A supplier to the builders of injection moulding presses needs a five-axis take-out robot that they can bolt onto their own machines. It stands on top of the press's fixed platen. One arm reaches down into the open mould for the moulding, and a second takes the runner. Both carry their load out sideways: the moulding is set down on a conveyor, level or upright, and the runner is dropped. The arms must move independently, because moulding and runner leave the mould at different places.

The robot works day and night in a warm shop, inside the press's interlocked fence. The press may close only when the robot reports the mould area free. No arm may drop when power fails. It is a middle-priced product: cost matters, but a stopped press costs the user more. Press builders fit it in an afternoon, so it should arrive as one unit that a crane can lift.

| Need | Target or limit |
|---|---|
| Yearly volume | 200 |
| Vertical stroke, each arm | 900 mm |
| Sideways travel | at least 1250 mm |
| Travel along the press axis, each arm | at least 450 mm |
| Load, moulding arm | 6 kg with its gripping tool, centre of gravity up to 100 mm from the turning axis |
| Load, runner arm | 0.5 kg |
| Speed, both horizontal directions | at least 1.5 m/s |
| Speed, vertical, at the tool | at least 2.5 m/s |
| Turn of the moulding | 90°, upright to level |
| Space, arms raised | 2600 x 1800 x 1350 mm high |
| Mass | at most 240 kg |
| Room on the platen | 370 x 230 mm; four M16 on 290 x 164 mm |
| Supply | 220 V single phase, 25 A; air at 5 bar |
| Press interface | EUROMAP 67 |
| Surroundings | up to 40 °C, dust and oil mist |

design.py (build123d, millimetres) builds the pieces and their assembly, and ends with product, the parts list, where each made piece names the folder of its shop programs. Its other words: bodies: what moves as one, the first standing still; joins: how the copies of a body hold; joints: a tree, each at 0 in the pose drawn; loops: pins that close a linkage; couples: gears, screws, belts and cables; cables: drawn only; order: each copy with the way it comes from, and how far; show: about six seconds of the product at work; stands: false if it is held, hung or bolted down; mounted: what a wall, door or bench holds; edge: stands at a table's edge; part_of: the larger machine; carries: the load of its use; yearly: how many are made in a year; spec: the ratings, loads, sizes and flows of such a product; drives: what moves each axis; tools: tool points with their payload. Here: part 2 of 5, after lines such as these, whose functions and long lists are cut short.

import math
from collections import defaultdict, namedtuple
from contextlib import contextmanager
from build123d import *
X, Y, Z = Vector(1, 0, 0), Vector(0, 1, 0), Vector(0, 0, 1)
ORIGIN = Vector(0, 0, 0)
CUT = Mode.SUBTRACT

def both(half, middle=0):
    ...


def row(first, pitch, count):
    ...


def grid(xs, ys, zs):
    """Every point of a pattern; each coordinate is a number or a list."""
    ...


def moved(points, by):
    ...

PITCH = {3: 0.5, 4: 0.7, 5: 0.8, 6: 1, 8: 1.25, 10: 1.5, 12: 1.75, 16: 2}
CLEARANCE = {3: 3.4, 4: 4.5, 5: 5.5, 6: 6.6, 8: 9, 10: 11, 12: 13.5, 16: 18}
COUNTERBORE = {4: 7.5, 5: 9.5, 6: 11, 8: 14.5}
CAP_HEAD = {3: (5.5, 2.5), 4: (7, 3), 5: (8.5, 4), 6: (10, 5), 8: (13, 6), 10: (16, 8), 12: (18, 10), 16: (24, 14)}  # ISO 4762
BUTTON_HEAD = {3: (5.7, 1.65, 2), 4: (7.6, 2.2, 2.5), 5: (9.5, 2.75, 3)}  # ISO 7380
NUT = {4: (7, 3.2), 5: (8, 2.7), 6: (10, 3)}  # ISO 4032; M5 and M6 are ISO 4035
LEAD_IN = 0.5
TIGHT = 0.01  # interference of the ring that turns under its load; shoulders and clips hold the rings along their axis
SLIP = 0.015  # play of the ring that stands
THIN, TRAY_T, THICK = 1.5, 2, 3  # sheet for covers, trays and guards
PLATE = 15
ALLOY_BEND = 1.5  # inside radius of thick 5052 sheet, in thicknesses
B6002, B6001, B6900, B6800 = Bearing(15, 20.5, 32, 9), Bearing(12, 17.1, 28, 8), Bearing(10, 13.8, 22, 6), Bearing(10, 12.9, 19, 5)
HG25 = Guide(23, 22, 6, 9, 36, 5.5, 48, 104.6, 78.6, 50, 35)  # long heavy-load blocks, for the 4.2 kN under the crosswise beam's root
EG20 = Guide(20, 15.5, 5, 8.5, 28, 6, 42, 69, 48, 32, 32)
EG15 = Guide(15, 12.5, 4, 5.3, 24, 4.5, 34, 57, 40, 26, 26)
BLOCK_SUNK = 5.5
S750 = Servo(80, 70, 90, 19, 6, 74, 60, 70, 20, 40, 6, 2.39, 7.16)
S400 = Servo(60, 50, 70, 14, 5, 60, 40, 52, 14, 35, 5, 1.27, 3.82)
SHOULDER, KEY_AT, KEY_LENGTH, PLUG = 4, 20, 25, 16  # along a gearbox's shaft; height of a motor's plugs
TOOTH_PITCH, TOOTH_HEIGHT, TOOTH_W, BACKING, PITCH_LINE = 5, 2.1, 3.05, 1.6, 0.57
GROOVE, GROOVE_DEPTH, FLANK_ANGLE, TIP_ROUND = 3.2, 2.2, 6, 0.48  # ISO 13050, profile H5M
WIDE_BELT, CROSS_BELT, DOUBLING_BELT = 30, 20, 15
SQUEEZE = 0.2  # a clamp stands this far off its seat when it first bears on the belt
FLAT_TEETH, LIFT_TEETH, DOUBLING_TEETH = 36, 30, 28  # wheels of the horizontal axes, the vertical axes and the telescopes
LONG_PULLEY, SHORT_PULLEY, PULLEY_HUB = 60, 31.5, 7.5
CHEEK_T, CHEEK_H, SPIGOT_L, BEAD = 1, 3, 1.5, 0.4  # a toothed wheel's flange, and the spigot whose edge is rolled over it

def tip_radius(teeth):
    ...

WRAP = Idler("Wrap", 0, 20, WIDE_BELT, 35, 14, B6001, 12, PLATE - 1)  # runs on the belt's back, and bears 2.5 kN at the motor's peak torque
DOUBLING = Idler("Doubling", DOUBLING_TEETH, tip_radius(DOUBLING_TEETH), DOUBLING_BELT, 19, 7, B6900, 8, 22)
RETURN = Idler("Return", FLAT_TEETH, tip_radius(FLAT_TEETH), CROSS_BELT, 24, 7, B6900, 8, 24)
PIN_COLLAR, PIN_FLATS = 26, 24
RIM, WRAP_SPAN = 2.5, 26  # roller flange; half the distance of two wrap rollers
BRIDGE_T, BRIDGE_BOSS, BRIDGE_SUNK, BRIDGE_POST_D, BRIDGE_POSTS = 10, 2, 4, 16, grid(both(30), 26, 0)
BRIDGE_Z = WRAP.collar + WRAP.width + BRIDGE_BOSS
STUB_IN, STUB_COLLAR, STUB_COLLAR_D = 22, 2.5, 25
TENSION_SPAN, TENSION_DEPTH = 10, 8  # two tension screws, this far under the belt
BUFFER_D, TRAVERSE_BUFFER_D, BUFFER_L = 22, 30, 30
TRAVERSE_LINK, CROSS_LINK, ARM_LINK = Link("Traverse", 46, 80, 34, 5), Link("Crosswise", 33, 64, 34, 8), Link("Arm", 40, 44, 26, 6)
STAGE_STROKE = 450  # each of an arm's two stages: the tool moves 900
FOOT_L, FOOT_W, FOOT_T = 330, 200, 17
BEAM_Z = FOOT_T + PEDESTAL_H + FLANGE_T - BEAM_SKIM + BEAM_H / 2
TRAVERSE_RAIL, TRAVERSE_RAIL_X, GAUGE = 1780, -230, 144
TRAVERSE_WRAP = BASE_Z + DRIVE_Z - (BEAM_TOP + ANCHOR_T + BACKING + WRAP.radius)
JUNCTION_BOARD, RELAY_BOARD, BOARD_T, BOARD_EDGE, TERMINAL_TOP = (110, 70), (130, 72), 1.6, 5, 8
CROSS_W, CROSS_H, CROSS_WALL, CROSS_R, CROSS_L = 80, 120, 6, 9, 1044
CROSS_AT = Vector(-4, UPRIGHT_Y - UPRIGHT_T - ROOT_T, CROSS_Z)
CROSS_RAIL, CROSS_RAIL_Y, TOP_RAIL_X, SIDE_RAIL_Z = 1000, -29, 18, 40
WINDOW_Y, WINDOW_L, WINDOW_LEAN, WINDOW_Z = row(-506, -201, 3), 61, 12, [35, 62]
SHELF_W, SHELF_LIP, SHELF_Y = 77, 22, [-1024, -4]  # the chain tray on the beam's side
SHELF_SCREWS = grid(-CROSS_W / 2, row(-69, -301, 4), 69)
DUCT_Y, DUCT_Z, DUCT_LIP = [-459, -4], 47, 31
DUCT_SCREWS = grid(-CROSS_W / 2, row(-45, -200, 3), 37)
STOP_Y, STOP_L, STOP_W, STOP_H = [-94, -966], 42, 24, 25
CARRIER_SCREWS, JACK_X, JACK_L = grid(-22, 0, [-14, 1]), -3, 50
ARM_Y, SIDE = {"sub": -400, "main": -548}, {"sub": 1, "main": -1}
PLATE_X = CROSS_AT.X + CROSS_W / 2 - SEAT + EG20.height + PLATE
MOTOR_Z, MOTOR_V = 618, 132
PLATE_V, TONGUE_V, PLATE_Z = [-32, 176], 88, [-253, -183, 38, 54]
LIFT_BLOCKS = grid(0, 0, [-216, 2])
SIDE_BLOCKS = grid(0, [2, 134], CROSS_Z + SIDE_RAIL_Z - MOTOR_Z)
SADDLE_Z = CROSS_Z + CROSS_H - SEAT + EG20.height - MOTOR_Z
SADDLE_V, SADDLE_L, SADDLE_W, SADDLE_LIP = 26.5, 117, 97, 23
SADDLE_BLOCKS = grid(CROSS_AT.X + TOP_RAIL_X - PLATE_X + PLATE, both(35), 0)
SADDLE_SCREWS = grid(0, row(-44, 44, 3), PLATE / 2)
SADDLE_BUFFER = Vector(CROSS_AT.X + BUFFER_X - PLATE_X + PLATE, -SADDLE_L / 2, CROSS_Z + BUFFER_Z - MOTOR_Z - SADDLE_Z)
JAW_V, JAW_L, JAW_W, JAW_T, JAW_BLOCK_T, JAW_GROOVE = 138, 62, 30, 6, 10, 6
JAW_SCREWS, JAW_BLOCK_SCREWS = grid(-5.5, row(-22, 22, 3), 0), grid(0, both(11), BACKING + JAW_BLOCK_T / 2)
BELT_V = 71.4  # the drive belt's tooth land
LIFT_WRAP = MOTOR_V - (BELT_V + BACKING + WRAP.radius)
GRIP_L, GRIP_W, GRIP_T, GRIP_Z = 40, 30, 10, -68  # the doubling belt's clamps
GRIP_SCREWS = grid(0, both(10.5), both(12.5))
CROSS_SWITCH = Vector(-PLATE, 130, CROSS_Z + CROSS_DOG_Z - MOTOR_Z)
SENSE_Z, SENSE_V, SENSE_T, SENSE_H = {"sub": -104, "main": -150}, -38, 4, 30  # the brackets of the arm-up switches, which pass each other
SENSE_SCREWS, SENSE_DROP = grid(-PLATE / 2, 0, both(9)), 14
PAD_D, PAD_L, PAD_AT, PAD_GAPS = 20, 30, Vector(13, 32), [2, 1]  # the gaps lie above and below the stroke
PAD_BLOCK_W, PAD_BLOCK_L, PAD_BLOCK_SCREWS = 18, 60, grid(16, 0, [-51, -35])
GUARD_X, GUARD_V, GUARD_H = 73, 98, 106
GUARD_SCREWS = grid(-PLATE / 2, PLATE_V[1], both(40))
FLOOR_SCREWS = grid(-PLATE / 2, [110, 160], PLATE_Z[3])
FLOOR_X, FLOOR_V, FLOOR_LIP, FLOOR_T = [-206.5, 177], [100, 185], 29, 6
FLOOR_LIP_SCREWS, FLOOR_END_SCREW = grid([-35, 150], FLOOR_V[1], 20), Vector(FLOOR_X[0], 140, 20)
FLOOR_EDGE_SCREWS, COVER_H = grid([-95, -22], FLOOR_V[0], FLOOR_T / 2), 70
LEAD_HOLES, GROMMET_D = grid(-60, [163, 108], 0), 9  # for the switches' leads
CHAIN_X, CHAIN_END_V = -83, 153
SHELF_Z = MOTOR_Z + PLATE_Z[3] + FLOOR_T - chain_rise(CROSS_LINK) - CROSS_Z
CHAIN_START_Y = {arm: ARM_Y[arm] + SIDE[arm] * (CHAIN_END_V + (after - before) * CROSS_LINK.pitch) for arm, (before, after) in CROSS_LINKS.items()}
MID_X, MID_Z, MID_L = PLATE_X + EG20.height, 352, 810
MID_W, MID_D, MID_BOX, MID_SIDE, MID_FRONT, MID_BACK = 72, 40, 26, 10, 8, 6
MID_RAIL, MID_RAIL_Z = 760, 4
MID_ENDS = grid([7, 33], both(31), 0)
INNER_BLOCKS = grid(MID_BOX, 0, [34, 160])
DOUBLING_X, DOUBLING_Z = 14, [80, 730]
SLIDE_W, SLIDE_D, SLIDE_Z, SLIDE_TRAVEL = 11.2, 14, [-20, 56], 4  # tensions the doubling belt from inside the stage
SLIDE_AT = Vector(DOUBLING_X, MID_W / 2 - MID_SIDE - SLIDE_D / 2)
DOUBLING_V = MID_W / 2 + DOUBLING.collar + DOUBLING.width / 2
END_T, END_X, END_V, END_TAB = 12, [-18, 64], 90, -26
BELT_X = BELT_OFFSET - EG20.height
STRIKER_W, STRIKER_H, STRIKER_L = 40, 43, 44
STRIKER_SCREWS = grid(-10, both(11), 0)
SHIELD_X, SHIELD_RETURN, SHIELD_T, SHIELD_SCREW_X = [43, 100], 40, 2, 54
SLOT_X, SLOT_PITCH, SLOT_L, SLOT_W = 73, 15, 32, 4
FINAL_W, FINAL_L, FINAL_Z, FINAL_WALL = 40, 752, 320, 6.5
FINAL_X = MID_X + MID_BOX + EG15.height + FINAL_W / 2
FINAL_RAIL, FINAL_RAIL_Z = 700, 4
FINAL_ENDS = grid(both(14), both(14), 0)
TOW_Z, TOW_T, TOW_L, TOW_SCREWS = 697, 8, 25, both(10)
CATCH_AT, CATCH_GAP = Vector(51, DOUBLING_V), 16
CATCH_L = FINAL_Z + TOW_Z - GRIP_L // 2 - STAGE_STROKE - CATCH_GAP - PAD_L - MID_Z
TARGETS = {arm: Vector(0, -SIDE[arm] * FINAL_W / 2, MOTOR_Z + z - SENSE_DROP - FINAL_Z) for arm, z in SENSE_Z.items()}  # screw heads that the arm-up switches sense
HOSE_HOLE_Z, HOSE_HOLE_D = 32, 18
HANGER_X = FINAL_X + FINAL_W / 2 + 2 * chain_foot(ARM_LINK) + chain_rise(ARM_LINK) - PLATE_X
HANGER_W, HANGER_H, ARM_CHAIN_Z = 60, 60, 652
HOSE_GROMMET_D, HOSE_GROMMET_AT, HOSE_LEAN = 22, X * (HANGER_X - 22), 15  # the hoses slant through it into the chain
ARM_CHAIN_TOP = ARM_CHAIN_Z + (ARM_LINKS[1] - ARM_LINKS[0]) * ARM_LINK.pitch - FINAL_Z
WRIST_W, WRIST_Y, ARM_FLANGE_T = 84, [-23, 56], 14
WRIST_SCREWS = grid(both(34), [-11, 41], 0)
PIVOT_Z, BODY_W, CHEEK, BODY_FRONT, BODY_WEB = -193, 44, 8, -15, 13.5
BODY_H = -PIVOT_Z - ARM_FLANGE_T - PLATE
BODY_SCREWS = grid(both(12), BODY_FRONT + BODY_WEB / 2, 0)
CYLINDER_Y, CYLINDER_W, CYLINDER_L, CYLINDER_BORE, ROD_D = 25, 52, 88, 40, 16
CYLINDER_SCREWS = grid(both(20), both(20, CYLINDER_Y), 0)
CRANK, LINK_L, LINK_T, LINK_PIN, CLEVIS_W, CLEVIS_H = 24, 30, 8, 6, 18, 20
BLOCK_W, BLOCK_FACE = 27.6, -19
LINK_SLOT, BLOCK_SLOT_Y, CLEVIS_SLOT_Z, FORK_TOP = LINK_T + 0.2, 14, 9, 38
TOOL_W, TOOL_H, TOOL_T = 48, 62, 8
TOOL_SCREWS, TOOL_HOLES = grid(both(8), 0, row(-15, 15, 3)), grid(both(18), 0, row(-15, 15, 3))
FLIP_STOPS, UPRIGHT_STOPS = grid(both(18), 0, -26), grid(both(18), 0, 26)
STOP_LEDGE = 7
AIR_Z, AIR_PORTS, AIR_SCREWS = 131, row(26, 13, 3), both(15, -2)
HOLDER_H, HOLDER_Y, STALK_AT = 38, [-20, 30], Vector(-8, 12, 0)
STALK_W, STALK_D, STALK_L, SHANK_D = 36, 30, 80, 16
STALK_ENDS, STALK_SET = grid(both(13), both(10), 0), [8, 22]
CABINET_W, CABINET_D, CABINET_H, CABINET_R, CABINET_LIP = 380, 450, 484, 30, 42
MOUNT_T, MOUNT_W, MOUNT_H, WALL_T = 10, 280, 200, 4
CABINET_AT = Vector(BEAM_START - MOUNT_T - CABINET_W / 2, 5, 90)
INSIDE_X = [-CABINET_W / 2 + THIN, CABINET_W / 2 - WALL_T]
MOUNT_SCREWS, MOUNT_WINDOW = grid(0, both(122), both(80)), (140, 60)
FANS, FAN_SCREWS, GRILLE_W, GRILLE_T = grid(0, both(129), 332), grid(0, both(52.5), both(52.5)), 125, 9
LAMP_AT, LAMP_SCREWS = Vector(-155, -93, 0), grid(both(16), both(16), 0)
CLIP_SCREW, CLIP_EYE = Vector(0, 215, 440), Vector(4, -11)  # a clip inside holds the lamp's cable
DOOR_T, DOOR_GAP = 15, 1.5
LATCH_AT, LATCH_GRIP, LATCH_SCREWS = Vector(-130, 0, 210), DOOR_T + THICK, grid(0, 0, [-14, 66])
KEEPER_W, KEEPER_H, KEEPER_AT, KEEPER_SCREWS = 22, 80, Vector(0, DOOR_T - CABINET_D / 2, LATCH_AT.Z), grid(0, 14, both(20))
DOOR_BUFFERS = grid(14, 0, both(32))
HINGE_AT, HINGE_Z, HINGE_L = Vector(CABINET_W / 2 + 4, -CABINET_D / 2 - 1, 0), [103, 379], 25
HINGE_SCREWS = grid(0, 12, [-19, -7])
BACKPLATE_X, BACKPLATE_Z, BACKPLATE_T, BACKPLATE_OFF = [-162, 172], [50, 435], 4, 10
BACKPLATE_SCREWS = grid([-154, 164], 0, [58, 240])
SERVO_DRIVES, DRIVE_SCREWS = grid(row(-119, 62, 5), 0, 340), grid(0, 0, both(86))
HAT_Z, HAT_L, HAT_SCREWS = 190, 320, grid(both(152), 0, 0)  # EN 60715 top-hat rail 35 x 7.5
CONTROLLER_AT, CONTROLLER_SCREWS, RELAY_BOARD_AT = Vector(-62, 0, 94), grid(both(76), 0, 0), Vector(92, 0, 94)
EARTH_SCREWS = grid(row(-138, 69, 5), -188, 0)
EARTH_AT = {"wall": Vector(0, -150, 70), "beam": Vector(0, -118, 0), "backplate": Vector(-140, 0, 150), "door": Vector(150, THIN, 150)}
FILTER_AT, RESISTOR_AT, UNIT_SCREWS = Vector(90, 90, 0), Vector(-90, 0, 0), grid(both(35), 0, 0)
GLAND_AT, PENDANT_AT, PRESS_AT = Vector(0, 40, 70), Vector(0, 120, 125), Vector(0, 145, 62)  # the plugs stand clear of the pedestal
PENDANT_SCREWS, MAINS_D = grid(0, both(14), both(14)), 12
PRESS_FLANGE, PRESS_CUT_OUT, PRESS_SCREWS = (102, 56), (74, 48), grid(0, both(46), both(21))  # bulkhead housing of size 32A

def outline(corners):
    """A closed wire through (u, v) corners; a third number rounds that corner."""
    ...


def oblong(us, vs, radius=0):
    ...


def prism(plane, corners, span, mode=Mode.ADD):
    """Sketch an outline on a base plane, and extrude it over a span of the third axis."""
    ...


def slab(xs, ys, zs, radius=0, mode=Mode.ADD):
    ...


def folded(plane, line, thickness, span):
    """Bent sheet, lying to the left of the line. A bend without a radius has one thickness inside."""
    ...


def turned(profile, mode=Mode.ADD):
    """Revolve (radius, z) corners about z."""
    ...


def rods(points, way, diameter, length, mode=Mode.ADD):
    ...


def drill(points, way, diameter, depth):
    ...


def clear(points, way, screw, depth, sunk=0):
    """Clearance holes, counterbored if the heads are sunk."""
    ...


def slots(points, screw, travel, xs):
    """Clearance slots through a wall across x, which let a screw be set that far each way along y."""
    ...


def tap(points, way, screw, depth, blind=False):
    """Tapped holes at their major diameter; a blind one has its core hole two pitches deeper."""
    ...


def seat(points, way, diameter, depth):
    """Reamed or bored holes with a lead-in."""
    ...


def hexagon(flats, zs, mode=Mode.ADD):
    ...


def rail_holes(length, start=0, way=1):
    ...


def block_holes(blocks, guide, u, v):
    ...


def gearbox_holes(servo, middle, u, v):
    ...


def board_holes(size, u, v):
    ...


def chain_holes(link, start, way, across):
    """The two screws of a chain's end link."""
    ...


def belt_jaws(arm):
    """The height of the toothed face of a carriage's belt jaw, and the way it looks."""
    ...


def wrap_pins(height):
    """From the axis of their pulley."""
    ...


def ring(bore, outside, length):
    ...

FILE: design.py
def make_crosswise_tray():
    wall, edge = -CROSS_W / 2, -CROSS_W / 2 - SHELF_W
    under, top = SHELF_Z - TRAY_T, SHELF_Z + SHELF_LIP
    lane = CHAIN_X - CROSS_AT.X
    with BuildPart() as tray:
        folded(Plane.XZ, [(edge, top), (edge, under), (wall - TRAY_T, under), (wall - TRAY_T, WINDOW_Z[1])], TRAY_T, SHELF_Y)
        for end, way in zip(SHELF_Y, (1, -1)):  # the lip tapers at both ends
            prism(Plane.YZ, [(end, top), (end + way * 75, top), (end, top - 12)], [edge, edge + TRAY_T], CUT)
        clear(SHELF_SCREWS, -X, 5, TRAY_T)
        for arm, y in CHAIN_START_Y.items():
            clear(chain_holes(CROSS_LINK, Vector(lane, y - CROSS_AT.Y, SHELF_Z), Y * SIDE[arm], X), -Z, 4, TRAY_T)
        slab(both(30, lane), [CHAIN_START_Y["main"] - CROSS_AT.Y + 16, CHAIN_START_Y["sub"] - CROSS_AT.Y - 14], [under, SHELF_Z], 6, CUT)
    return tray.part


def make_crosswise_duct():
    wall, edge, end, bend = -CROSS_W / 2, -CROSS_W / 2 - SHELF_W, DUCT_Y[0], 2 * TRAY_T
    with BuildPart() as duct:
        folded(Plane.XZ, [(edge, DUCT_Z + DUCT_LIP), (edge, DUCT_Z), (wall - TRAY_T, DUCT_Z), (wall - TRAY_T, DUCT_Z - 19)], TRAY_T, [end + bend, DUCT_Y[1]])
        folded(Plane.YZ, [(end, DUCT_Z + DUCT_LIP), (end, DUCT_Z), (end + 2 * bend, DUCT_Z)], TRAY_T, [edge + bend + 1, wall - bend - 1])
        clear(DUCT_SCREWS, -X, 5, TRAY_T)
    return duct.part


# ================================================================ pulleys and idlers
def pulley_section(teeth):
    """Extruded 5M pulley bar: round grooves, whose flanks open toward rounded tips."""
    tip, flank = tip_radius(teeth), math.radians(FLANK_ANGLE)
    apex = tip - GROOVE_DEPTH + GROOVE / 2 - GROOVE / 2 / math.sin(flank)
    mouth = (tip + 1 - apex) * math.tan(flank)
    with BuildSketch() as section:
        Circle(tip)
        with PolarLocations(0, teeth):
            add(Face(outline([(apex, 0, GROOVE / 2), (tip + 1, -mouth), (tip + 1, mouth)])), mode=CUT)
        fillet([v for v in section.vertices() if Vector(v).length > tip - 0.01], TIP_ROUND)
    return section.sketch


def spigot_radius(teeth):
    return round(tip_radius(teeth) - 4)


def flange_seats(teeth, ends, staked):
    """A spigot at each end of the teeth. A roller sinks a groove in its face, and so spreads its edge over the flange."""
    r = spigot_radius(teeth)
    for end, way in zip(ends, (1, -1)):
        turned(oblong([r, 2 * r], sorted([end, end + way * SPIGOT_L])), CUT)
        if staked:
            turned(oblong([r - BEAD, r + BEAD], sorted([end, end + way * (SPIGOT_L - CHEEK_T)])))
            turned([(r - 1.5, end), (r - 1, end + way * BEAD), (r - 0.5, end)], CUT)


def wheel_flange(teeth):
    return ring(2 * spigot_radius(teeth) + 0.1, 2 * round(tip_radius(teeth) + CHEEK_H, 1), CHEEK_T)


def make_crosswise_flange():
    return wheel_flange(FLAT_TEETH)


def make_doubling_flange():
    return wheel_flange(DOUBLING_TEETH)


def keyway_top(servo):
    """DIN 6885: from the axis to the floor of the hub's keyway."""
    return servo.out_shaft / 2 + servo.key / 2 - 0.2


def pulley(teeth, servo, length, hub=0, staked=True):
    with BuildPart() as wheel:
        extrude(pulley_section(teeth), length)
        if hub:
            turned(oblong([servo.out_shaft, 2 * tip_radius(teeth)], [0, hub]), CUT)
            flange_seats(teeth, [hub, length], staked)
        seat([ORIGIN], Z, servo.out_shaft, length)
        slab([0, keyway_top(servo)], both(servo.key / 2), [0, length], mode=CUT)
    return wheel.part


def make_traverse_pulley():
    return pulley(FLAT_TEETH, S750, LONG_PULLEY)


def make_crosswise_pulley(staked=True):
    return pulley(FLAT_TEETH, S400, SHORT_PULLEY, PULLEY_HUB, staked)


def make_vertical_pulley():
    return pulley(LIFT_TEETH, S750, LONG_PULLEY)


def stub_sizes():
    """Diameters of the end that is pressed into the pulley, of the bearing's shoulder and of its journal; the journal's length."""
    return S750.out_shaft + 4 * TIGHT, B6002.bore + 4, B6002.bore + TIGHT, B6002.width - 0.2


def make_pulley_stub():
    """Carries a long pulley's outer end in the bridge's bearing."""
    plug, shoulder, journal, length = stub_sizes()
    hole, end = CLEARANCE[5] / 2, STUB_COLLAR + length
    with BuildPart() as stub:
        turned([(hole, -STUB_IN), (plug / 2 - LEAD_IN, -STUB_IN), (plug / 2, LEAD_IN - STUB_IN), (plug / 2, 0), (STUB_COLLAR_D / 2, 0), (STUB_COLLAR_D / 2, STUB_COLLAR - 1),
                (shoulder / 2, STUB_COLLAR - 1), (shoulder / 2, STUB_COLLAR), (journal / 2, STUB_COLLAR), (journal / 2, end - LEAD_IN), (journal / 2 - LEAD_IN, end), (hole, end)])
    return stub.part


def bridge(height):
    """It centres itself on the bearing before its screws are tightened. The gearbox locates the shaft, so this bearing floats."""
    post, pins = BRIDGE_POSTS[1], wrap_pins(height)
    side = [(WRAP_SPAN + 10, -height - 10, 10), (post.X + 10, post.Y + 10, 10)]
    with BuildPart() as plate:
        prism(Plane.XY, side + [(-x, *rest) for x, *rest in reversed(side)], [0, BRIDGE_T])
        rods(pins, -Z, WRAP.bearing.bore + 4, BRIDGE_BOSS)
        seat([ORIGIN], Z, B6002.outside + SLIP, BRIDGE_T)
        clear(moved(pins, Z * BRIDGE_T), -Z, 6, BRIDGE_T + BRIDGE_BOSS)
        clear(moved(BRIDGE_POSTS, Z * BRIDGE_T), -Z, 6, BRIDGE_T, sunk=BRIDGE_SUNK)
    return plate.part


def make_traverse_bridge():
    return bridge(TRAVERSE_WRAP)


def make_vertical_bridge():
    return bridge(LIFT_WRAP)


def make_bridge_post():
    return ring(CLEARANCE[6], BRIDGE_POST_D, BRIDGE_Z)


def roller(idler, staked=True):
    r, w, rim = idler.radius, idler.width, (idler.width - idler.belt - 1) / 2
    with BuildPart() as wheel:
        if idler.teeth:
            extrude(pulley_section(idler.teeth), w)
            flange_seats(idler.teeth, [0, w], staked)
        else:
            rods([ORIGIN], Z, 2 * (r + RIM), w)
            turned(oblong([r, r + RIM], [rim, w - rim]), CUT)
        drill([ORIGIN], Z, idler.bearing.outside - 3, w)
        seat([ORIGIN], Z, idler.bearing.outside - TIGHT, idler.bearing.width)
        seat([Z * w], -Z, idler.bearing.outside - TIGHT, idler.bearing.width)
    return wheel.part


def make_wrap_roller():
    return roller(WRAP)


def make_doubling_roller(staked=True):
    return roller(DOUBLING, staked)


def make_return_roller(staked=True):
    return roller(RETURN, staked)


def spacer(idler):
    """Between the inner rings of a roller's bearings."""
    return ring(idler.bearing.bore + 0.2, idler.bearing.bore + 3, idler.width - 2 * idler.bearing.width)


def make_wrap_spacer():
    return spacer(WRAP)


def make_doubling_spacer():
    return spacer(DOUBLING)


def make_return_spacer():
    return spacer(RETURN)


CLIP_GROOVE, CLIP_GAP, PIN_TIP = (8, 1.05), 0.1, 3.5  # DIN 6799


def pin_sizes(idler):
    """Diameters of the bearing's shoulder and journal, the journal's length, and diameter and width of the thread's relief."""
    pitch, length = PITCH[idler.stud], idler.width + (-0.2 if idler is WRAP else PIN_TIP)
    return idler.bearing.bore + 3, idler.bearing.bore - SLIP, length, round(idler.stud - 1.45 * pitch, 1), math.ceil(1.5 * pitch)


def clip_groove(face, way=1):
    turned(oblong([CLIP_GROOVE[0] / 2, CLIP_GROOVE[0]], sorted(face + way * z for z in (CLIP_GAP, CLIP_GAP + CLIP_GROOVE[1]))), CUT)


def roller_pin(idler):
    """A wrap pin's end is screwed to the bridge; the others carry a clip."""
    shoulder, journal, length, relief, run_out = pin_sizes(idler)
    stud, end = idler.stud / 2, idler.collar + length
    with BuildPart() as pin:
        turned([(0, -idler.reach), (stud - 1, -idler.reach), (stud, 1 - idler.reach), (stud, 0), (PIN_COLLAR / 2, 0), (PIN_COLLAR / 2, idler.collar - 1),
                (shoulder / 2, idler.collar - 1), (shoulder / 2, idler.collar), (journal / 2, idler.collar),
                (journal / 2, end - LEAD_IN), (journal / 2 - LEAD_IN, end), (0, end)])
        turned(oblong([relief / 2, stud + 1], [-run_out, 0]), CUT)
        if idler is WRAP:
            tap([Z * end], -Z, 6, 15, blind=True)
        else:
            clip_groove(end - PIN_TIP)
        for y in both(PIN_FLATS / 2):
            slab(both(PIN_COLLAR), [y, 2 * y], [0, idler.collar], mode=CUT)
    return pin.part


def make_wrap_pin():
    return roller_pin(WRAP)


def make_doubling_pin():
    return roller_pin(DOUBLING)


def make_return_pin():
    return roller_pin(RETURN)


# ================================================================ arm carriages
def handed(arm):
    """The main arm's pieces are the sub arm's, mirrored."""
    if SIDE[arm] < 0:
        mirror(about=Plane.XZ, mode=Mode.REPLACE)


def pad_seats():
    """Heights of the feet of a carriage's two pads, and the way that each looks. The middle stage's end plates land on them."""
    above, below = PAD_GAPS
    return [(MID_Z + above + PAD_L - MOTOR_Z, -1), (MID_Z + MID_L - STAGE_STROKE - below - PAD_L - MOTOR_Z, 1)]


def carriage_plate(arm):
    (inner, outer), (tongue, bottom, shoulder, top) = PLATE_V, PLATE_Z
    (land, up), (low, high) = belt_jaws(arm), both(SENSE_H / 2, SENSE_Z[arm])
    groove = sorted([land - up * (JAW_T + 0.4), land + up * (BACKING + JAW_BLOCK_T + 0.2)])
    with BuildPart() as plate:
        prism(Plane.YZ, [(inner, tongue, 4), (TONGUE_V, tongue, 4), (TONGUE_V, bottom, 10), (outer, bottom, 4), (outer, top), (FLOOR_V[0], top), (FLOOR_V[0], shoulder, 10),
                         (inner, shoulder, 4), (inner, high + 10, 7), (SENSE_V, high), (SENSE_V, low), (inner, low - 10, 7)], [-PLATE, 0])
        prism(Plane.YZ, oblong([JAW_V - JAW_L / 2 - 7, outer + 10], groove, 6.5), [-PLATE, JAW_GROOVE - PLATE], CUT)
        seat([Vector(-PLATE, MOTOR_V, 0)], X, S750.out_pilot, PLATE)
        clear(gearbox_holes(S750, Y * MOTOR_V, Y, Z), -X, S750.screw, PLATE)
        tap(grid(0, MOTOR_V - LIFT_WRAP, both(WRAP_SPAN)), -X, WRAP.stud, PLATE)
        tap([Vector(0, MOTOR_V + p.Y, p.X) for p in BRIDGE_POSTS], -X, 6, PLATE)
        clear(block_holes(moved(LIFT_BLOCKS, -X * PLATE), EG20, Y, Z), X, EG20.screw, PLATE, sunk=BLOCK_SUNK)
        clear(block_holes(SIDE_BLOCKS, EG20, Y, Z), -X, EG20.screw, PLATE, sunk=BLOCK_SUNK)
        clear(moved(SADDLE_SCREWS, Vector(0, SADDLE_V, SADDLE_Z)), -X, 6, PLATE, sunk=7)
        clear([Vector(0, JAW_V + p.Y, land + up * p.Z) for p in JAW_BLOCK_SCREWS], -X, 5, PLATE)
        tap(moved(GRIP_SCREWS, Vector(0, DOUBLING_V, GRIP_Z)), -X, 4, PLATE)
        tap([Vector(0, PAD_AT.Y, z + way * p.Z) for z, way in pad_seats() for p in PAD_BLOCK_SCREWS], -X, 6, 10.5, blind=True)
        tap([CROSS_SWITCH], X, 4, PLATE)
        tap(moved(SENSE_SCREWS, Vector(0, SENSE_V, SENSE_Z[arm])), Y, 4, 10, blind=True)
        tap(FLOOR_SCREWS, -Z, 5, 12, blind=True)
        tap(GUARD_SCREWS, -Y, 4, 10, blind=True)
        handed(arm)
    return plate.part


def make_sub_carriage_plate():
    return carriage_plate("sub")


def make_main_carriage_plate():
    return carriage_plate("main")


def make_saddle():
    """Ties a carriage plate to the blocks on the top rail; its lip carries and meets the buffers."""
    with BuildPart() as saddle:
        slab([-SADDLE_W, 0], both(SADDLE_L / 2), [0, PLATE])
        slab([-SADDLE_W, STOP_W - SADDLE_W], both(SADDLE_L / 2), [-SADDLE_LIP, 0])
        clear(block_holes(moved(SADDLE_BLOCKS, Z * PLATE), EG20, X, Y), -Z, EG20.screw, PLATE, sunk=BLOCK_SUNK)
        tap(SADDLE_SCREWS, -X, 6, 14, blind=True)
        tap([SADDLE_BUFFER], Y, 6, 12, blind=True)
    return saddle.part


def make_belt_jaw():
    """Takes six teeth of each end of a crosswise belt."""
    with BuildPart() as jaw:
        slab([-JAW_W, 0], both(JAW_L / 2), [-JAW_T, 0])
        with BuildSketch():
            with Locations((-JAW_W, 0)), GridLocations(0, TOOTH_PITCH, 1, JAW_L // TOOTH_PITCH):
                SlotCenterToCenter(2 * CROSS_BELT, GROOVE)
        extrude(amount=-GROOVE_DEPTH, mode=CUT)
        tap(JAW_SCREWS, -Z, 4, JAW_T)
    return jaw.part


def make_jaw_block():
    """Three screws squeeze the belt between it and the jaw; two more hold it in the carriage plate's groove."""
    top = BACKING + JAW_BLOCK_T
    with BuildPart() as block:
        slab([-JAW_W, 0], both(JAW_L / 2), [SQUEEZE, top])
        slab([-JAW_W, CROSS_BELT + 1 - JAW_W], both(JAW_L / 2), [0, BACKING], mode=CUT)
        clear(moved(JAW_SCREWS, Z * top), -Z, 4, top, sunk=5)
        tap(JAW_BLOCK_SCREWS, -X, 5, 13, blind=True)
    return block.part


def make_stop_block():
    """Carries an arm pad between the carriage plate and the middle stage."""
    height = 2 * PAD_AT.X
    with BuildPart() as block:
        prism(Plane.YZ, oblong(both(PAD_BLOCK_W / 2), [-PAD_BLOCK_L, 0], 1), [0, height])
        clear([Vector(height, 0, p.Z) for p in PAD_BLOCK_SCREWS], -X, 6, height, sunk=height - PAD_BLOCK_SCREWS[0].X)
        tap([X * PAD_AT.X], -Z, 6, 12, blind=True)
    return block.part


def make_switch_bracket():
    """Reaches past the middle stage, so that the arm-up switch senses the final stage itself."""
    switch, half = Vector(FINAL_X - PLATE_X, 0, -SENSE_DROP), SENSE_H / 2
    with BuildPart() as bracket:
        prism(Plane.XZ, [(-PLATE, -half, 2), (switch.X - 10, -half, 4), (switch.X - 10, -SENSE_H, 2), (switch.X + 10, -SENSE_H, 2), (switch.X + 10, half, 8), (-PLATE, half, 2)], both(SENSE_T / 2))
        clear(moved(SENSE_SCREWS, -Y * (SENSE_T / 2)), Y, 4, SENSE_T)
        tap([switch - Y * (SENSE_T / 2)], Y, 4, SENSE_T)
    return bracket.part


def make_toothed_clamp():
    with BuildPart() as clamp:
        slab([0, GRIP_T], both(GRIP_W / 2), both(GRIP_L / 2))
        with BuildSketch(Plane.YZ):
            with GridLocations(0, TOOTH_PITCH, 1, GRIP_L // TOOTH_PITCH + 1):
                Rectangle(GRIP_W, GROOVE)
        extrude(amount=GROOVE_DEPTH, mode=CUT)
        clear(GRIP_SCREWS, X, 4, GRIP_T)
    return clamp.part


def make_clamp_post():
    """Holds one run of the doubling belt to the carriage plate."""
    reach = EG20.height + DOUBLING_X - DOUBLING.radius
    with BuildPart() as post:
        slab([0, reach - SQUEEZE], both(GRIP_W / 2), both(GRIP_L / 2))
        slab([reach - BACKING, reach], both(DOUBLING_BELT / 2), both(GRIP_L / 2), mode=CUT)
        clear(GRIP_SCREWS, X, 4, reach)
    return post.part


def make_pulley_guard():
    edge = PLATE_V[1] + THICK
    with BuildPart() as guard:
        folded(Plane.XY, [(GUARD_X, GUARD_V), (GUARD_X, edge), (-PLATE, edge)], THICK, both(GUARD_H / 2))
        clear(GUARD_SCREWS, Y, 4, THICK)
    return guard.part


def duct_floor(arm):
    """Takes the crosswise chain at one end, and hangs the arm's chain from the other."""
    (start, end), (inner, outer), half, bend = FLOOR_X, FLOOR_V, HANGER_W / 2, (ALLOY_BEND + 1) * FLOOR_T
    lip, inside = [-108, end - 8], bend - FLOOR_T
    with BuildPart() as floor:
        prism(Plane.XY, [(start + bend, inner), (end - 15, inner, 10), (HANGER_X - 52, -half, 10), (HANGER_X - inside, -half), (HANGER_X - inside, half),
                         (HANGER_X - 15, half), (end, outer - bend), (start + bend, outer - bend)], [0, FLOOR_T])
        slab(both(20, CHAIN_X - PLATE_X), [inner + bend, outer - 2], [0, FLOOR_T], 3)  # under the chain's end
        folded(Plane.XZ, [(start, FLOOR_LIP), (start, 0, bend), (start + 2 * bend, 0)], FLOOR_T, [inner, outer - bend])
        folded(Plane.YZ, [(outer - 2 * bend, 0), (outer, 0, bend), (outer, FLOOR_LIP)], FLOOR_T, lip)
        folded(Plane.XZ, [(HANGER_X - 2 * bend, 0), (HANGER_X, 0, inside), (HANGER_X, -HANGER_H)], FLOOR_T, both(half))
        drill([HOSE_GROMMET_AT], Z, HOSE_GROMMET_D, FLOOR_T)
        clear([Vector(p.X, p.Y, 0) for p in FLOOR_SCREWS], Z, 5, FLOOR_T)
        drill(LEAD_HOLES, Z, GROMMET_D, FLOOR_T)
        tap(chain_holes(CROSS_LINK, Vector(CHAIN_X - PLATE_X, CHAIN_END_V, 0), Y, X), Z, 4, FLOOR_T)
        tap(chain_holes(ARM_LINK, Vector(HANGER_X, 0, ARM_CHAIN_Z - MOTOR_Z - PLATE_Z[3]), -Z, Y), X, 4, FLOOR_T)
        tap(FLOOR_LIP_SCREWS, -Y, 4, FLOOR_T)
        tap(FLOOR_EDGE_SCREWS, Y, 3, 6, blind=True)
        tap([FLOOR_END_SCREW], X, 4, FLOOR_T)
        handed(arm)
    return floor.part


def make_sub_duct_floor():
    return duct_floor("sub")


def make_main_duct_floor():
    return duct_floor("main")


def duct_cover(arm):
    start, end = FLOOR_X[0] - THIN, FLOOR_X[1] - 8
    inner, outer, bend = FLOOR_V[0] - THIN, FLOOR_V[1] + THIN, 2 * THIN
    with BuildPart() as cover:
        folded(Plane.YZ, [(outer, 0), (outer, COVER_H), (inner, COVER_H), (inner, -2)], THIN, [start + bend, end])
        slab([-PLATE - 1, end], [inner, inner + THIN], [-2, FLOOR_T + 0.5], mode=CUT)
        folded(Plane.XZ, [(start + 2 * bend, COVER_H), (start, COVER_H), (start, 0)], THIN, [inner + bend, outer - bend])
        prism(Plane.XZ, oblong(both(CROSS_LINK.width / 2 + 3, CHAIN_X - PLATE_X), [-5, 55], 3), [outer - THIN, outer], CUT)
        for xs in ([-190, -104], [2, 60]):  # cable windows
            prism(Plane.XZ, oblong(xs, [13, 55], 3), [inner, inner + THIN], CUT)
        clear(FLOOR_LIP_SCREWS, Y, 4, THIN)
        clear(FLOOR_EDGE_SCREWS, -Y, 3, THIN)
        clear([FLOOR_END_SCREW], -X, 4, THIN)
        handed(arm)
    return cover.part


def make_sub_duct_cover():
    return duct_cover("sub")


def make_main_duct_cover():
    return duct_cover("main")


# ================================================================ arms
def flute(u, v, du, dv):
    """A shallow groove in the face of a section at (u, v); (du, dv) points out of that face."""
    return Face(outline([(u - 2.5 * dv, v - 2.5 * du), (u - dv - 1.5 * du, v - du - 1.5 * dv), (u + dv - 1.5 * du, v + du - 1.5 * dv), (u + 2.5 * dv, v + 2.5 * du)]))


def middle_section():
    half, room = MID_W / 2, MID_W / 2 - MID_SIDE
    with BuildSketch() as section:
        add(Face(outline([(0, -half, 1), (MID_D, -half, 1), (MID_D, -room, 1), (MID_BOX, -room, 2), (MID_BOX, room, 2), (MID_D, room, 1), (MID_D, half, 1), (0, half, 1)])))
        add(Face(outline(oblong([MID_FRONT, MID_BOX - MID_BACK], both(room), 0.5))), mode=CUT)
        add([flute(x, side * half, 0, side) for x in (14, 26) for side in both(1)] + [flute(0, v, -1, 0) for v in both(22)], mode=CUT)
    return section.sketch


PIN_SLOT = oblong(both(4.2, DOUBLING_X), both(4.2 + SLIDE_TRAVEL, DOUBLING_Z[1]), 4.2)


def middle_stage(arm):
    with BuildPart() as stage:
        extrude(middle_section(), MID_L)
        tap(grid(0, 0, rail_holes(MID_RAIL, MID_RAIL_Z)), X, EG20.screw, MID_FRONT)
        screws = block_holes(INNER_BLOCKS, EG15, Y, Z)
        clear(screws, -X, EG15.screw, MID_BACK)
        drill(moved(screws, -X * MID_BOX), X, COUNTERBORE[EG15.screw], MID_FRONT)  # lets those screws and their driver in
        tap(grid(DOUBLING_X, MID_W / 2, DOUBLING_Z[0]), -Y, DOUBLING.stud, MID_SIDE)
        prism(Plane.XZ, PIN_SLOT, [MID_W / 2 - MID_SIDE, MID_W / 2], CUT)
        tap(MID_ENDS, Z, 5, 15, blind=True)
        tap(moved(MID_ENDS, Z * MID_L), -Z, 5, 15, blind=True)
        handed(arm)
    return stage.part


def make_sub_middle_stage():
    return middle_stage("sub")


def make_main_middle_stage():
    return middle_stage("main")


def make_tension_slide():
    """A screw from the top plate draws it up; the upper roller's pin then clamps it to the stage's wall."""
    with BuildPart() as slide:
        prism(Plane.XZ, oblong(both(SLIDE_W / 2), SLIDE_Z, 1), both(SLIDE_D / 2))
        tap([Y * (SLIDE_D / 2)], -Y, DOUBLING.stud, SLIDE_D)
        tap([Z * SLIDE_Z[1]], -Z, 5, 20, blind=True)
    return slide.part


def make_end_plate():
    """Its tab lands on an arm pad."""
    half, (near, far) = MID_W / 2, both(PAD_D / 2 + 2, PAD_AT.Y)
    with BuildPart() as plate:
        prism(Plane.XY, [(END_X[0], -half, 2), (MID_D, -half, 1), (MID_D, -12, 2), (MID_BOX + 2, -12, 5.5), (MID_BOX + 2, 12, 5.5), (MID_D + 4, 12, 2),
                         (MID_D + 4, half, 6), (END_X[1], half, 2), (END_X[1], END_V, 2), (END_X[0], END_V, 2),
                         (END_X[0], far, 5.5), (END_TAB, far, 2), (END_TAB, near, 2), (END_X[0], near, 5.5)], both(END_T / 2))
        clear(moved([*MID_ENDS, *STRIKER_SCREWS, SLIDE_AT], Z * (END_T / 2)), -Z, 5, END_T)
        clear(grid(both(TENSION_SPAN, BELT_X), BELT_V - TENSION_DEPTH, END_T / 2) + [CATCH_AT + Z * (END_T / 2)], -Z, 6, END_T)
        tap([Vector(SHIELD_SCREW_X, END_V, 0)], -Y, 5, 12, blind=True)
    return plate.part


def make_striker():
    """Lands on the carriage plate once the pad is fully squeezed, before anything else can meet."""
    with BuildPart() as striker:
        prism(Plane.XZ, [(0, 0), (END_X[0], 0), (-STRIKER_L, 12 - STRIKER_H, 3), (-STRIKER_L, -STRIKER_H, 1), (0, -STRIKER_H)], both(STRIKER_W / 2))
        tap(STRIKER_SCREWS, -Z, 5, 15, blind=True)
    return striker.part


def make_catch_post():
    """Its pad catches the tow bracket, with the final stage still in its guides, if the doubling belt fails."""
    with BuildPart() as post:
        rods([ORIGIN], Z, PAD_D, CATCH_L)
        tap([ORIGIN], Z, 6, 15, blind=True)
        tap([Z * CATCH_L], -Z, 6, 15, blind=True)
    return post.part


def make_arm_guard():
    face = END_V + SHIELD_T
    with BuildPart() as guard:
        folded(Plane.XY, [(SHIELD_X[1], face - SHIELD_RETURN), (SHIELD_X[1], face), (SHIELD_X[0], face)], SHIELD_T, [-END_T - 2, MID_L + END_T + 4])
        with BuildSketch(Plane.XZ.offset(-face)):
            with Locations([(SLOT_X, z) for z in row(MID_L - 32, -SLOT_PITCH, 9)]):
                SlotOverall(SLOT_L, SLOT_W, rotation=45)
            with Locations([(SLOT_X, z) for z in row(30, SLOT_PITCH, 3)]):
                SlotOverall(SLOT_L, SLOT_W, rotation=-45)
        extrude(amount=SHIELD_T, mode=CUT)
        clear(grid(SHIELD_SCREW_X, END_V, [-END_T / 2, MID_L + END_T / 2]), Y, 5, SHIELD_T)
        handed("main")
    return guard.part


def final_section():
    half, room, flat = FINAL_W / 2, FINAL_W / 2 - FINAL_WALL, 7
    with BuildSketch() as section:
        RectangleRounded(FINAL_W, FINAL_W, 1.5)
        add(Face(outline([(room, -flat, 2), (room, flat, 2), (flat, room, 2), (-flat, room, 2), (-room, flat, 2), (-room, -flat, 2), (-flat, -room, 2), (flat, -room, 2)])), mode=CUT)
        add([flute(x, side * half, 0, side) for x in both(7) for side in both(1)], mode=CUT)
    return section.sketch


def make_final_stage():
    half = FINAL_W / 2
    with BuildPart() as stage:
        extrude(final_section(), FINAL_L)
        tap(grid(-half, 0, rail_holes(FINAL_RAIL, FINAL_RAIL_Z)), X, EG15.screw, FINAL_WALL)
        tap(chain_holes(ARM_LINK, Vector(half, 0, ARM_CHAIN_TOP), -Z, Y), -X, 4, half)
        drill([Vector(half, 0, HOSE_HOLE_Z)], -X, HOSE_HOLE_D, half)
        for side in both(1):
            tap(moved(grid(0, side * half, TOW_SCREWS), Z * TOW_Z), -Y * side, 5, FINAL_WALL)
        for arm, target in TARGETS.items():
            tap([target], Y * SIDE[arm], 8, FINAL_WALL)
        tap(FINAL_ENDS, Z, 5, 14, blind=True)
    return stage.part


def make_tow_bracket():
    """Ties the final stage to the other run of the doubling belt."""
    half, land = FINAL_W / 2, MID_X + DOUBLING_X + DOUBLING.radius - FINAL_X
    near, far = both(GRIP_W / 2, DOUBLING_V)
    with BuildPart() as bracket:
        prism(Plane.XY, [(land + 6, half), (half, half), (half, half + TOW_T), (land + TOW_L, half + TOW_T),
                         (land + TOW_L, far), (land + SQUEEZE, far), (land + SQUEEZE, near), (land + 6, near)], both(GRIP_L / 2))
        slab([land, land + BACKING], both(DOUBLING_BELT / 2, DOUBLING_V), both(GRIP_L / 2), mode=CUT)
        tap(moved(GRIP_SCREWS, Vector(land, DOUBLING_V, 0)), X, 4, 12, blind=True)
        clear(grid(0, half, TOW_SCREWS), Y, 5, TOW_T)
    return bracket.part


def make_arm_flange():
    with BuildPart() as flange:
        slab(both(WRIST_W / 2), WRIST_Y, [-ARM_FLANGE_T, 0], 2)
        clear(moved(FINAL_ENDS, -Z * ARM_FLANGE_T), Z, 5, ARM_FLANGE_T, sunk=6)
        tap(WRIST_SCREWS, -Z, 6, ARM_FLANGE_T)
    return flange.part


# ================================================================ flip wrist; body and block from the pivot
def make_wrist_plate():
    with BuildPart() as plate:
        slab(both(WRIST_W / 2), WRIST_Y, [-PLATE, 0], 2)
        clear(WRIST_SCREWS, -Z, 6, PLATE)
        clear(BODY_SCREWS + CYLINDER_SCREWS, -Z, 6, PLATE, sunk=7)
    return plate.part


FORK = oblong(both(BODY_W / 2 - CHEEK), [2 * BODY_FRONT, FORK_TOP], 6.5)


def make_wrist_body():
    r, web, half, rear = -BODY_FRONT, BODY_FRONT + BODY_WEB, BODY_W / 2, 31
    shoulder = BODY_H - CYLINDER_L - 8
    with BuildPart() as body:
        prism(Plane.YZ, [(-r, BODY_H), (-r, -r, r), (r, -r, r), (r, STOP_LEDGE, 5.5), (rear, STOP_LEDGE), (rear, shoulder, 6), (web, shoulder, 6), (web, BODY_H)], both(half))
        prism(Plane.XZ, FORK, [-r, rear], CUT)
        slab(both(half - CHEEK), [web, rear], [0, BODY_H], mode=CUT)
        drill([-X * half], X, B6800.outside - 3, BODY_W)
        for side in both(1):
            seat([X * side * half], -X * side, B6800.outside - TIGHT, B6800.width)
        tap(moved(BODY_SCREWS, Z * BODY_H), -Z, 6, 14, blind=True)
        tap(moved(grid(half, BODY_SCREWS[0].Y, AIR_SCREWS), Z * AIR_Z), -X, 4, 10, blind=True)
    return body.part


def make_flip_block():
    half, lug = BLOCK_W / 2, CRANK + 8
    with BuildPart() as block:
        prism(Plane.YZ, [(BLOCK_FACE, 22), (BLOCK_FACE, 4 - lug), (lug, -lug, 8), (lug, -14, 6), (-4, 22, 6)], both(half))
        slab(both(LINK_SLOT / 2), [BLOCK_SLOT_Y, lug], both(lug), mode=CUT)
        seat([X * half], -X, B6800.bore + 0.03, BLOCK_W)
        seat([Vector(half, CRANK, -CRANK)], -X, LINK_PIN - 2 * TIGHT, BLOCK_W)
        tap(moved(TOOL_SCREWS, Y * BLOCK_FACE), Y, 4, 10, blind=True)
        tap([Y * BLOCK_FACE], Y, 5, -BLOCK_FACE)
    return block.part


def make_flip_shaft():
    with BuildPart() as shaft:
        Cylinder((B6800.bore + TIGHT) / 2, BODY_W + 2 * PIN_TIP)
        chamfer(shaft.edges().filter_by(GeomType.CIRCLE), LEAD_IN)
        for way in both(1):
            clip_groove(way * BODY_W / 2, way)
    return shaft.part


def make_flip_link():
    with BuildPart() as link:
        slab([-7, LINK_L + 7], both(7), both(LINK_T / 2), 7)
        seat(grid([0, LINK_L], 0, LINK_T / 2), -Z, LINK_PIN + 0.05, LINK_T)
    return link.part


def make_clevis():
    with BuildPart() as clevis:
        prism(Plane.YZ, [(-8, CLEVIS_H), (-8, -8, 8), (8, -8, 8), (8, CLEVIS_H)], both(CLEVIS_W / 2))
        slab(both(LINK_SLOT / 2), both(8), [-8, CLEVIS_SLOT_Z], mode=CUT)
        seat([X * (CLEVIS_W / 2)], -X, LINK_PIN - 2 * TIGHT, CLEVIS_W)
        tap([Z * CLEVIS_H], -Z, 8, CLEVIS_H - CLEVIS_SLOT_Z)
    return clevis.part


def make_tool_plate():
    with BuildPart() as plate:
        prism(Plane.XZ, oblong(both(TOOL_W / 2), both(TOOL_H / 2), 2), [-TOOL_T, 0])
        clear(moved(TOOL_SCREWS, -Y * TOOL_T), Y, 4, TOOL_T, sunk=4.5)
        tap(TOOL_HOLES, -Y, 6, TOOL_T)
        tap(FLIP_STOPS, -Y, 4, TOOL_T)
        tap(UPRIGHT_STOPS, -Y, 5, TOOL_T)
    return plate.part


def make_air_block():
    """Three couplers for the tool's vacuum and grip lines."""
    end = AIR_PORTS[-1] + 8
    with BuildPart() as block:
        prism(Plane.XZ, [(0, -23), (8, -23), (8, -8, 3.5), (end, -8, 2), (end, 4, 2), (8, 4, 3.5), (8, 19), (0, 19)], both(BODY_WEB / 2))
        tap(grid(AIR_PORTS, 0, 4), -Z, 5, 12)
        clear(grid(0, 0, AIR_SCREWS), X, 4, 8)
    return block.part

# ================================================================ runner gripper
def make_gripper_holder():
    half = WRIST_W / 2
    with BuildPart() as holder:
        prism(Plane.XZ, [(-half, 0), (-half, -20), (-27, -20), (-27, -HOLDER_H), (27, -HOLDER_H), (27, -20), (half, -20), (half, 0)], HOLDER_Y)
        clear(WRIST_SCREWS[::2], -Z, 6, 20)
        clear(moved(STALK_ENDS, STALK_AT), -Z, 4, HOLDER_H, sunk=HOLDER_H - 15)
    return holder.part


def stalk_section():
    with BuildSketch() as section:
        RectangleRounded(STALK_W, STALK_D, 1.5)
        Circle(SHANK_D / 2 + 0.15, mode=CUT)
        add([flute(x, side * STALK_D / 2, 0, side) for x in both(6) for side in both(1)], mode=CUT)
    return section.sketch


def make_gripper_stalk():
    with BuildPart() as stalk:
        extrude(stalk_section(), STALK_L)
        tap(moved(STALK_ENDS, Z * STALK_L), -Z, 4, 12, blind=True)
        tap(grid(STALK_W / 2, 0, STALK_SET), -X, 5, STALK_W / 2)
    return stalk.part


# ================================================================ cabinet
def cabinet_wall(thickness):
    prism(Plane.YZ, oblong(both(CABINET_D / 2), [0, CABINET_H], CABINET_R), [0, thickness])


def make_fan_wall():
    with BuildPart() as wall:
        cabinet_wall(THIN)
        drill(FANS, X, 114, THIN)
        clear([fan + p for fan in FANS for p in FAN_SCREWS] + [CLIP_SCREW], X, 4, THIN)
        slots(moved(KEEPER_SCREWS, KEEPER_AT), 3, 1, [0, THIN])  # set the latch's grip
    return wall.part


def make_mounting_wall():
    beam = Vector(0, -CABINET_AT.Y, BEAM_Z - CABINET_AT.Z)
    with BuildPart() as wall:
        cabinet_wall(WALL_T)
        prism(Plane.YZ, oblong(both(MOUNT_WINDOW[0] / 2, beam.Y), both(MOUNT_WINDOW[1] / 2, beam.Z), 15), [0, WALL_T], CUT)
        clear(moved(MOUNT_SCREWS, beam), X, 8, WALL_T)
        prism(Plane.YZ, oblong(both(PRESS_CUT_OUT[0] / 2, PRESS_AT.Y), both(PRESS_CUT_OUT[1] / 2, PRESS_AT.Z), 3), [0, WALL_T], CUT)
        tap([EARTH_AT["wall"]], X, 4, WALL_T)
        drill([PENDANT_AT, beam + EARTH_AT["beam"]], X, 25, WALL_T)
        drill([GLAND_AT], X, 20.5, WALL_T)
        tap(moved(PENDANT_SCREWS, PENDANT_AT) + moved(PRESS_SCREWS, PRESS_AT), X, 4, WALL_T)
        tap([p + hinge for hinge in grid(0, HINGE_AT.Y, HINGE_Z) for p in HINGE_SCREWS], X, 4, WALL_T)
    return wall.part


def cabinet_pan():
    front, rear = both(CABINET_D / 2)
    folded(Plane.YZ, [(front, CABINET_LIP), (front, 0, CABINET_R), (rear, 0, CABINET_R), (rear, CABINET_LIP)], THIN, INSIDE_X)


def make_cabinet_floor():
    with BuildPart() as floor:
        cabinet_pan()
        with BuildSketch():  # the fans' air leaves here
            with Locations((70, -90)), GridLocations(14, 66, 12, 2):
                SlotOverall(56, 6, rotation=90)
        extrude(amount=THIN, mode=CUT)
        clear(EARTH_SCREWS + moved(UNIT_SCREWS, FILTER_AT) + moved(UNIT_SCREWS, RESISTOR_AT), Z, 5, THIN)
    return floor.part


def make_cabinet_roof():
    with BuildPart() as roof:
        cabinet_pan()
        mirror(about=Plane.XY, mode=Mode.REPLACE)
        drill([LAMP_AT], -Z, 14, THIN)
        clear(moved(LAMP_SCREWS, LAMP_AT), -Z, 4, THIN)
    return roof.part


def make_cabinet_back():
    with BuildPart() as back:
        slab(INSIDE_X, [-THIN, 0], [CABINET_LIP, CABINET_H - CABINET_LIP])
        drill(BACKPLATE_SCREWS, -Y, 7.1, THIN)
    return back.part


def make_door():
    left, right = INSIDE_X[0] + DOOR_GAP, INSIDE_X[1] - DOOR_GAP
    low, high, bend = CABINET_LIP + DOOR_GAP, CABINET_H - CABINET_LIP - DOOR_GAP, 2 * THIN
    with BuildPart() as door:
        folded(Plane.XY, [(left, DOOR_T), (left, 0), (right, 0), (right, DOOR_T)], THIN, [low + bend, high - bend])
        folded(Plane.YZ, [(DOOR_T, high), (0, high), (0, low), (DOOR_T, low)], THIN, [left + bend, right - bend])
        prism(Plane.XZ, oblong(both(11.5, LATCH_AT.X), [LATCH_AT.Z - 8.5, LATCH_AT.Z + 60.5], 1), [0, THIN], CUT)
        clear(moved(LATCH_SCREWS, LATCH_AT), Y, 4, THIN)
    return door.part


def make_door_keeper():
    """The latch's cam turns behind it, and draws the door onto its two rubber buffers."""
    with BuildPart() as keeper:
        folded(Plane.XY, [(0, KEEPER_W), (0, 0), (KEEPER_W, 0)], THICK, both(KEEPER_H / 2))
        tap(KEEPER_SCREWS, X, 3, THICK)
        tap(DOOR_BUFFERS, Y, 4, THICK)
    return keeper.part


def make_backplate():
    with BuildPart() as plate:
        prism(Plane.XZ, oblong(BACKPLATE_X, BACKPLATE_Z, 3), [0, BACKPLATE_T])
        clear(BACKPLATE_SCREWS, Y, 5, BACKPLATE_T)
        tap([d + p for d in SERVO_DRIVES for p in DRIVE_SCREWS] + moved(HAT_SCREWS, Z * HAT_Z) + moved(CONTROLLER_SCREWS, CONTROLLER_AT), Y, 4, BACKPLATE_T)
        tap([EARTH_AT["backplate"]], Y, 4, BACKPLATE_T)
        drill(moved(board_holes(RELAY_BOARD, X, Z), RELAY_BOARD_AT), Y, 4.2, BACKPLATE_T)
    return plate.part


def circuit_board(size):
    with BuildPart() as board:
        slab(both(size[0] / 2), both(size[1] / 2), [0, BOARD_T])
        drill(board_holes(size, X, Y), Z, 3.2, BOARD_T)
    return board.part


def make_relay_board():
    return circuit_board(RELAY_BOARD)


def make_junction_board():
    return circuit_board(JUNCTION_BOARD)


# ================================================================ bought: fasteners and bearings
def shank(d, length):
    tip = min(0.6, 0.12 * d)
    return [(0, -length), (d / 2 - tip, -length), (d / 2, tip - length), (d / 2, 0)]


def make_cap_screw(d, length):
    head, key = CAP_HEAD[d]
    with BuildPart() as screw:
        turned(shank(d, length) + [(head / 2, 0), (head / 2, 0.9 * d), (head / 2 - 0.09 * d, d), (0, d)])
        hexagon(key, [0.45 * d, d], CUT)
    return screw.part


def make_button_screw(d, length):
    head, height, key = BUTTON_HEAD[d]
    with BuildPart() as screw:
        turned(shank(d, length) + [(head / 2, 0), (head / 2, 0.15 * height), (0.45 * head, 0.4 * height), (0.21 * head, height), (0, height)])
        hexagon(key, [0.4 * height, height], CUT)
    return screw.part


def make_set_screw(d, length):
    with BuildPart() as screw:
        turned(shank(d, length) + [(0, 0)])
        hexagon(d / 2, [-d / 2, 0], CUT)
    return screw.part


def make_jack_screw():
    with BuildPart() as screw:
        turned(shank(8, JACK_L) + [(0, 0)])
        hexagon(13, [0, 5.3])
    return screw.part


def make_foot_bolt():
    """Drawn down to the platen's face; 25 mm more stand in the platen"""
    return make_cap_screw(16, FOOT_T + 3)


def make_nut(d):
    with BuildPart() as nut:
        hexagon(NUT[d][0], [0, NUT[d][1]])
        drill([ORIGIN], Z, d, NUT[d][1])
    return nut.part


def make_foot_washer():
    return ring(17, 30, 3)


def make_end_washer():
    return ring(5.5, 28, 2)


def make_stub_washer():
    return ring(5.5, 19, 2)


def make_board_standoff():
    return ring(3, 4.2, 8)


def make_plate_standoff():
    return ring(5, 7.1, BACKPLATE_OFF)


def make_dowel(d, length):
    with BuildPart() as dowel:
        rods([ORIGIN], Z, d, length)
        chamfer(dowel.edges().filter_by(GeomType.CIRCLE), 0.6)
    return dowel.part


def make_retaining_clip():
    with BuildPart() as clip:
        turned(oblong([4, 8], [0, 1]))
        slab([0, 8], both(3.4), [0, 1], mode=CUT)
    return clip.part


def make_inner_ring(bearing):
    return ring(bearing.bore, bearing.ring, bearing.width)


def make_outer_ring(bearing):
    return ring(bearing.ring + 0.1, bearing.outside, bearing.width)


def bumper(diameter, length, stud):
    with BuildPart() as part:
        turned([(0, -10), (stud / 2, -10), (stud / 2, 0), (diameter / 2, 0), (diameter / 2, length, min(3, diameter / 5)), (0, length)])
    return part.part


def make_buffer():
    return bumper(BUFFER_D, BUFFER_L, 6)


def make_traverse_buffer():
    return bumper(TRAVERSE_BUFFER_D, BUFFER_L, 8)


def make_arm_pad():
    return bumper(PAD_D, PAD_L, 6)


def make_door_buffer():
    """Drawn free; the latched door squeezes it by a tenth."""
    return bumper(10, DOOR_T, 4)


# ================================================================ bought: guides
def rail_profile(guide, play=0):
    half, top = guide.rail_w / 2 + play, guide.rail_h + play
    side = [(half, -play), (half, top - 9), (half - 2, top - 7), (half - 2, top - 5), (half, top - 3), (half, top - 1), (half - 1, top)]
    return side + [(-u, v) for u, v in reversed(side)]


def rail(guide, length):
    with BuildPart() as bar:
        prism(Plane.YZ, rail_profile(guide), [0, length])
        clear(grid(rail_holes(length), 0, guide.rail_h), -Z, guide.screw, guide.rail_h, sunk=guide.sunk)
    return bar.part


def make_traverse_rail():
    return rail(HG25, TRAVERSE_RAIL)


def make_crosswise_rail():
    return rail(EG20, CROSS_RAIL)


def make_middle_rail():
    return rail(EG20, MID_RAIL)


def make_final_rail():
    return rail(EG15, FINAL_RAIL)


def guide_block(guide):
    with BuildPart() as block:
        slab(both(guide.steel / 2), both(guide.width / 2), [guide.skirt, guide.height])
        slab(both(guide.length / 2), both(guide.width / 2 - 0.6), [guide.skirt, guide.height - 1])  # ball returns and wipers
        if guide is HG25:
            rods([Vector(-guide.length / 2, 0, guide.height - 7)], -X, 7, 12)  # grease nipple
        prism(Plane.YZ, rail_profile(guide, 0.04), both(guide.length), CUT)
        tap(block_holes([Z * guide.height], guide, X, Y), -Z, guide.screw, guide.screw + 3)
    return block.part


def make_traverse_block():
    return guide_block(HG25)


def make_guide_block():
    return guide_block(EG20)


def make_small_block():
    return guide_block(EG15)


# ================================================================ bought: servo motors and gearboxes, shafts along +z
MOTOR_FLANGE_T, MOTOR_SHAFT_L = 8, 30


def motor_plugs(servo, length):
    """The mouths of the power and the encoder plug."""
    return grid(servo.flange / 2 + PLUG, 0, [38 - length, 12 - length])
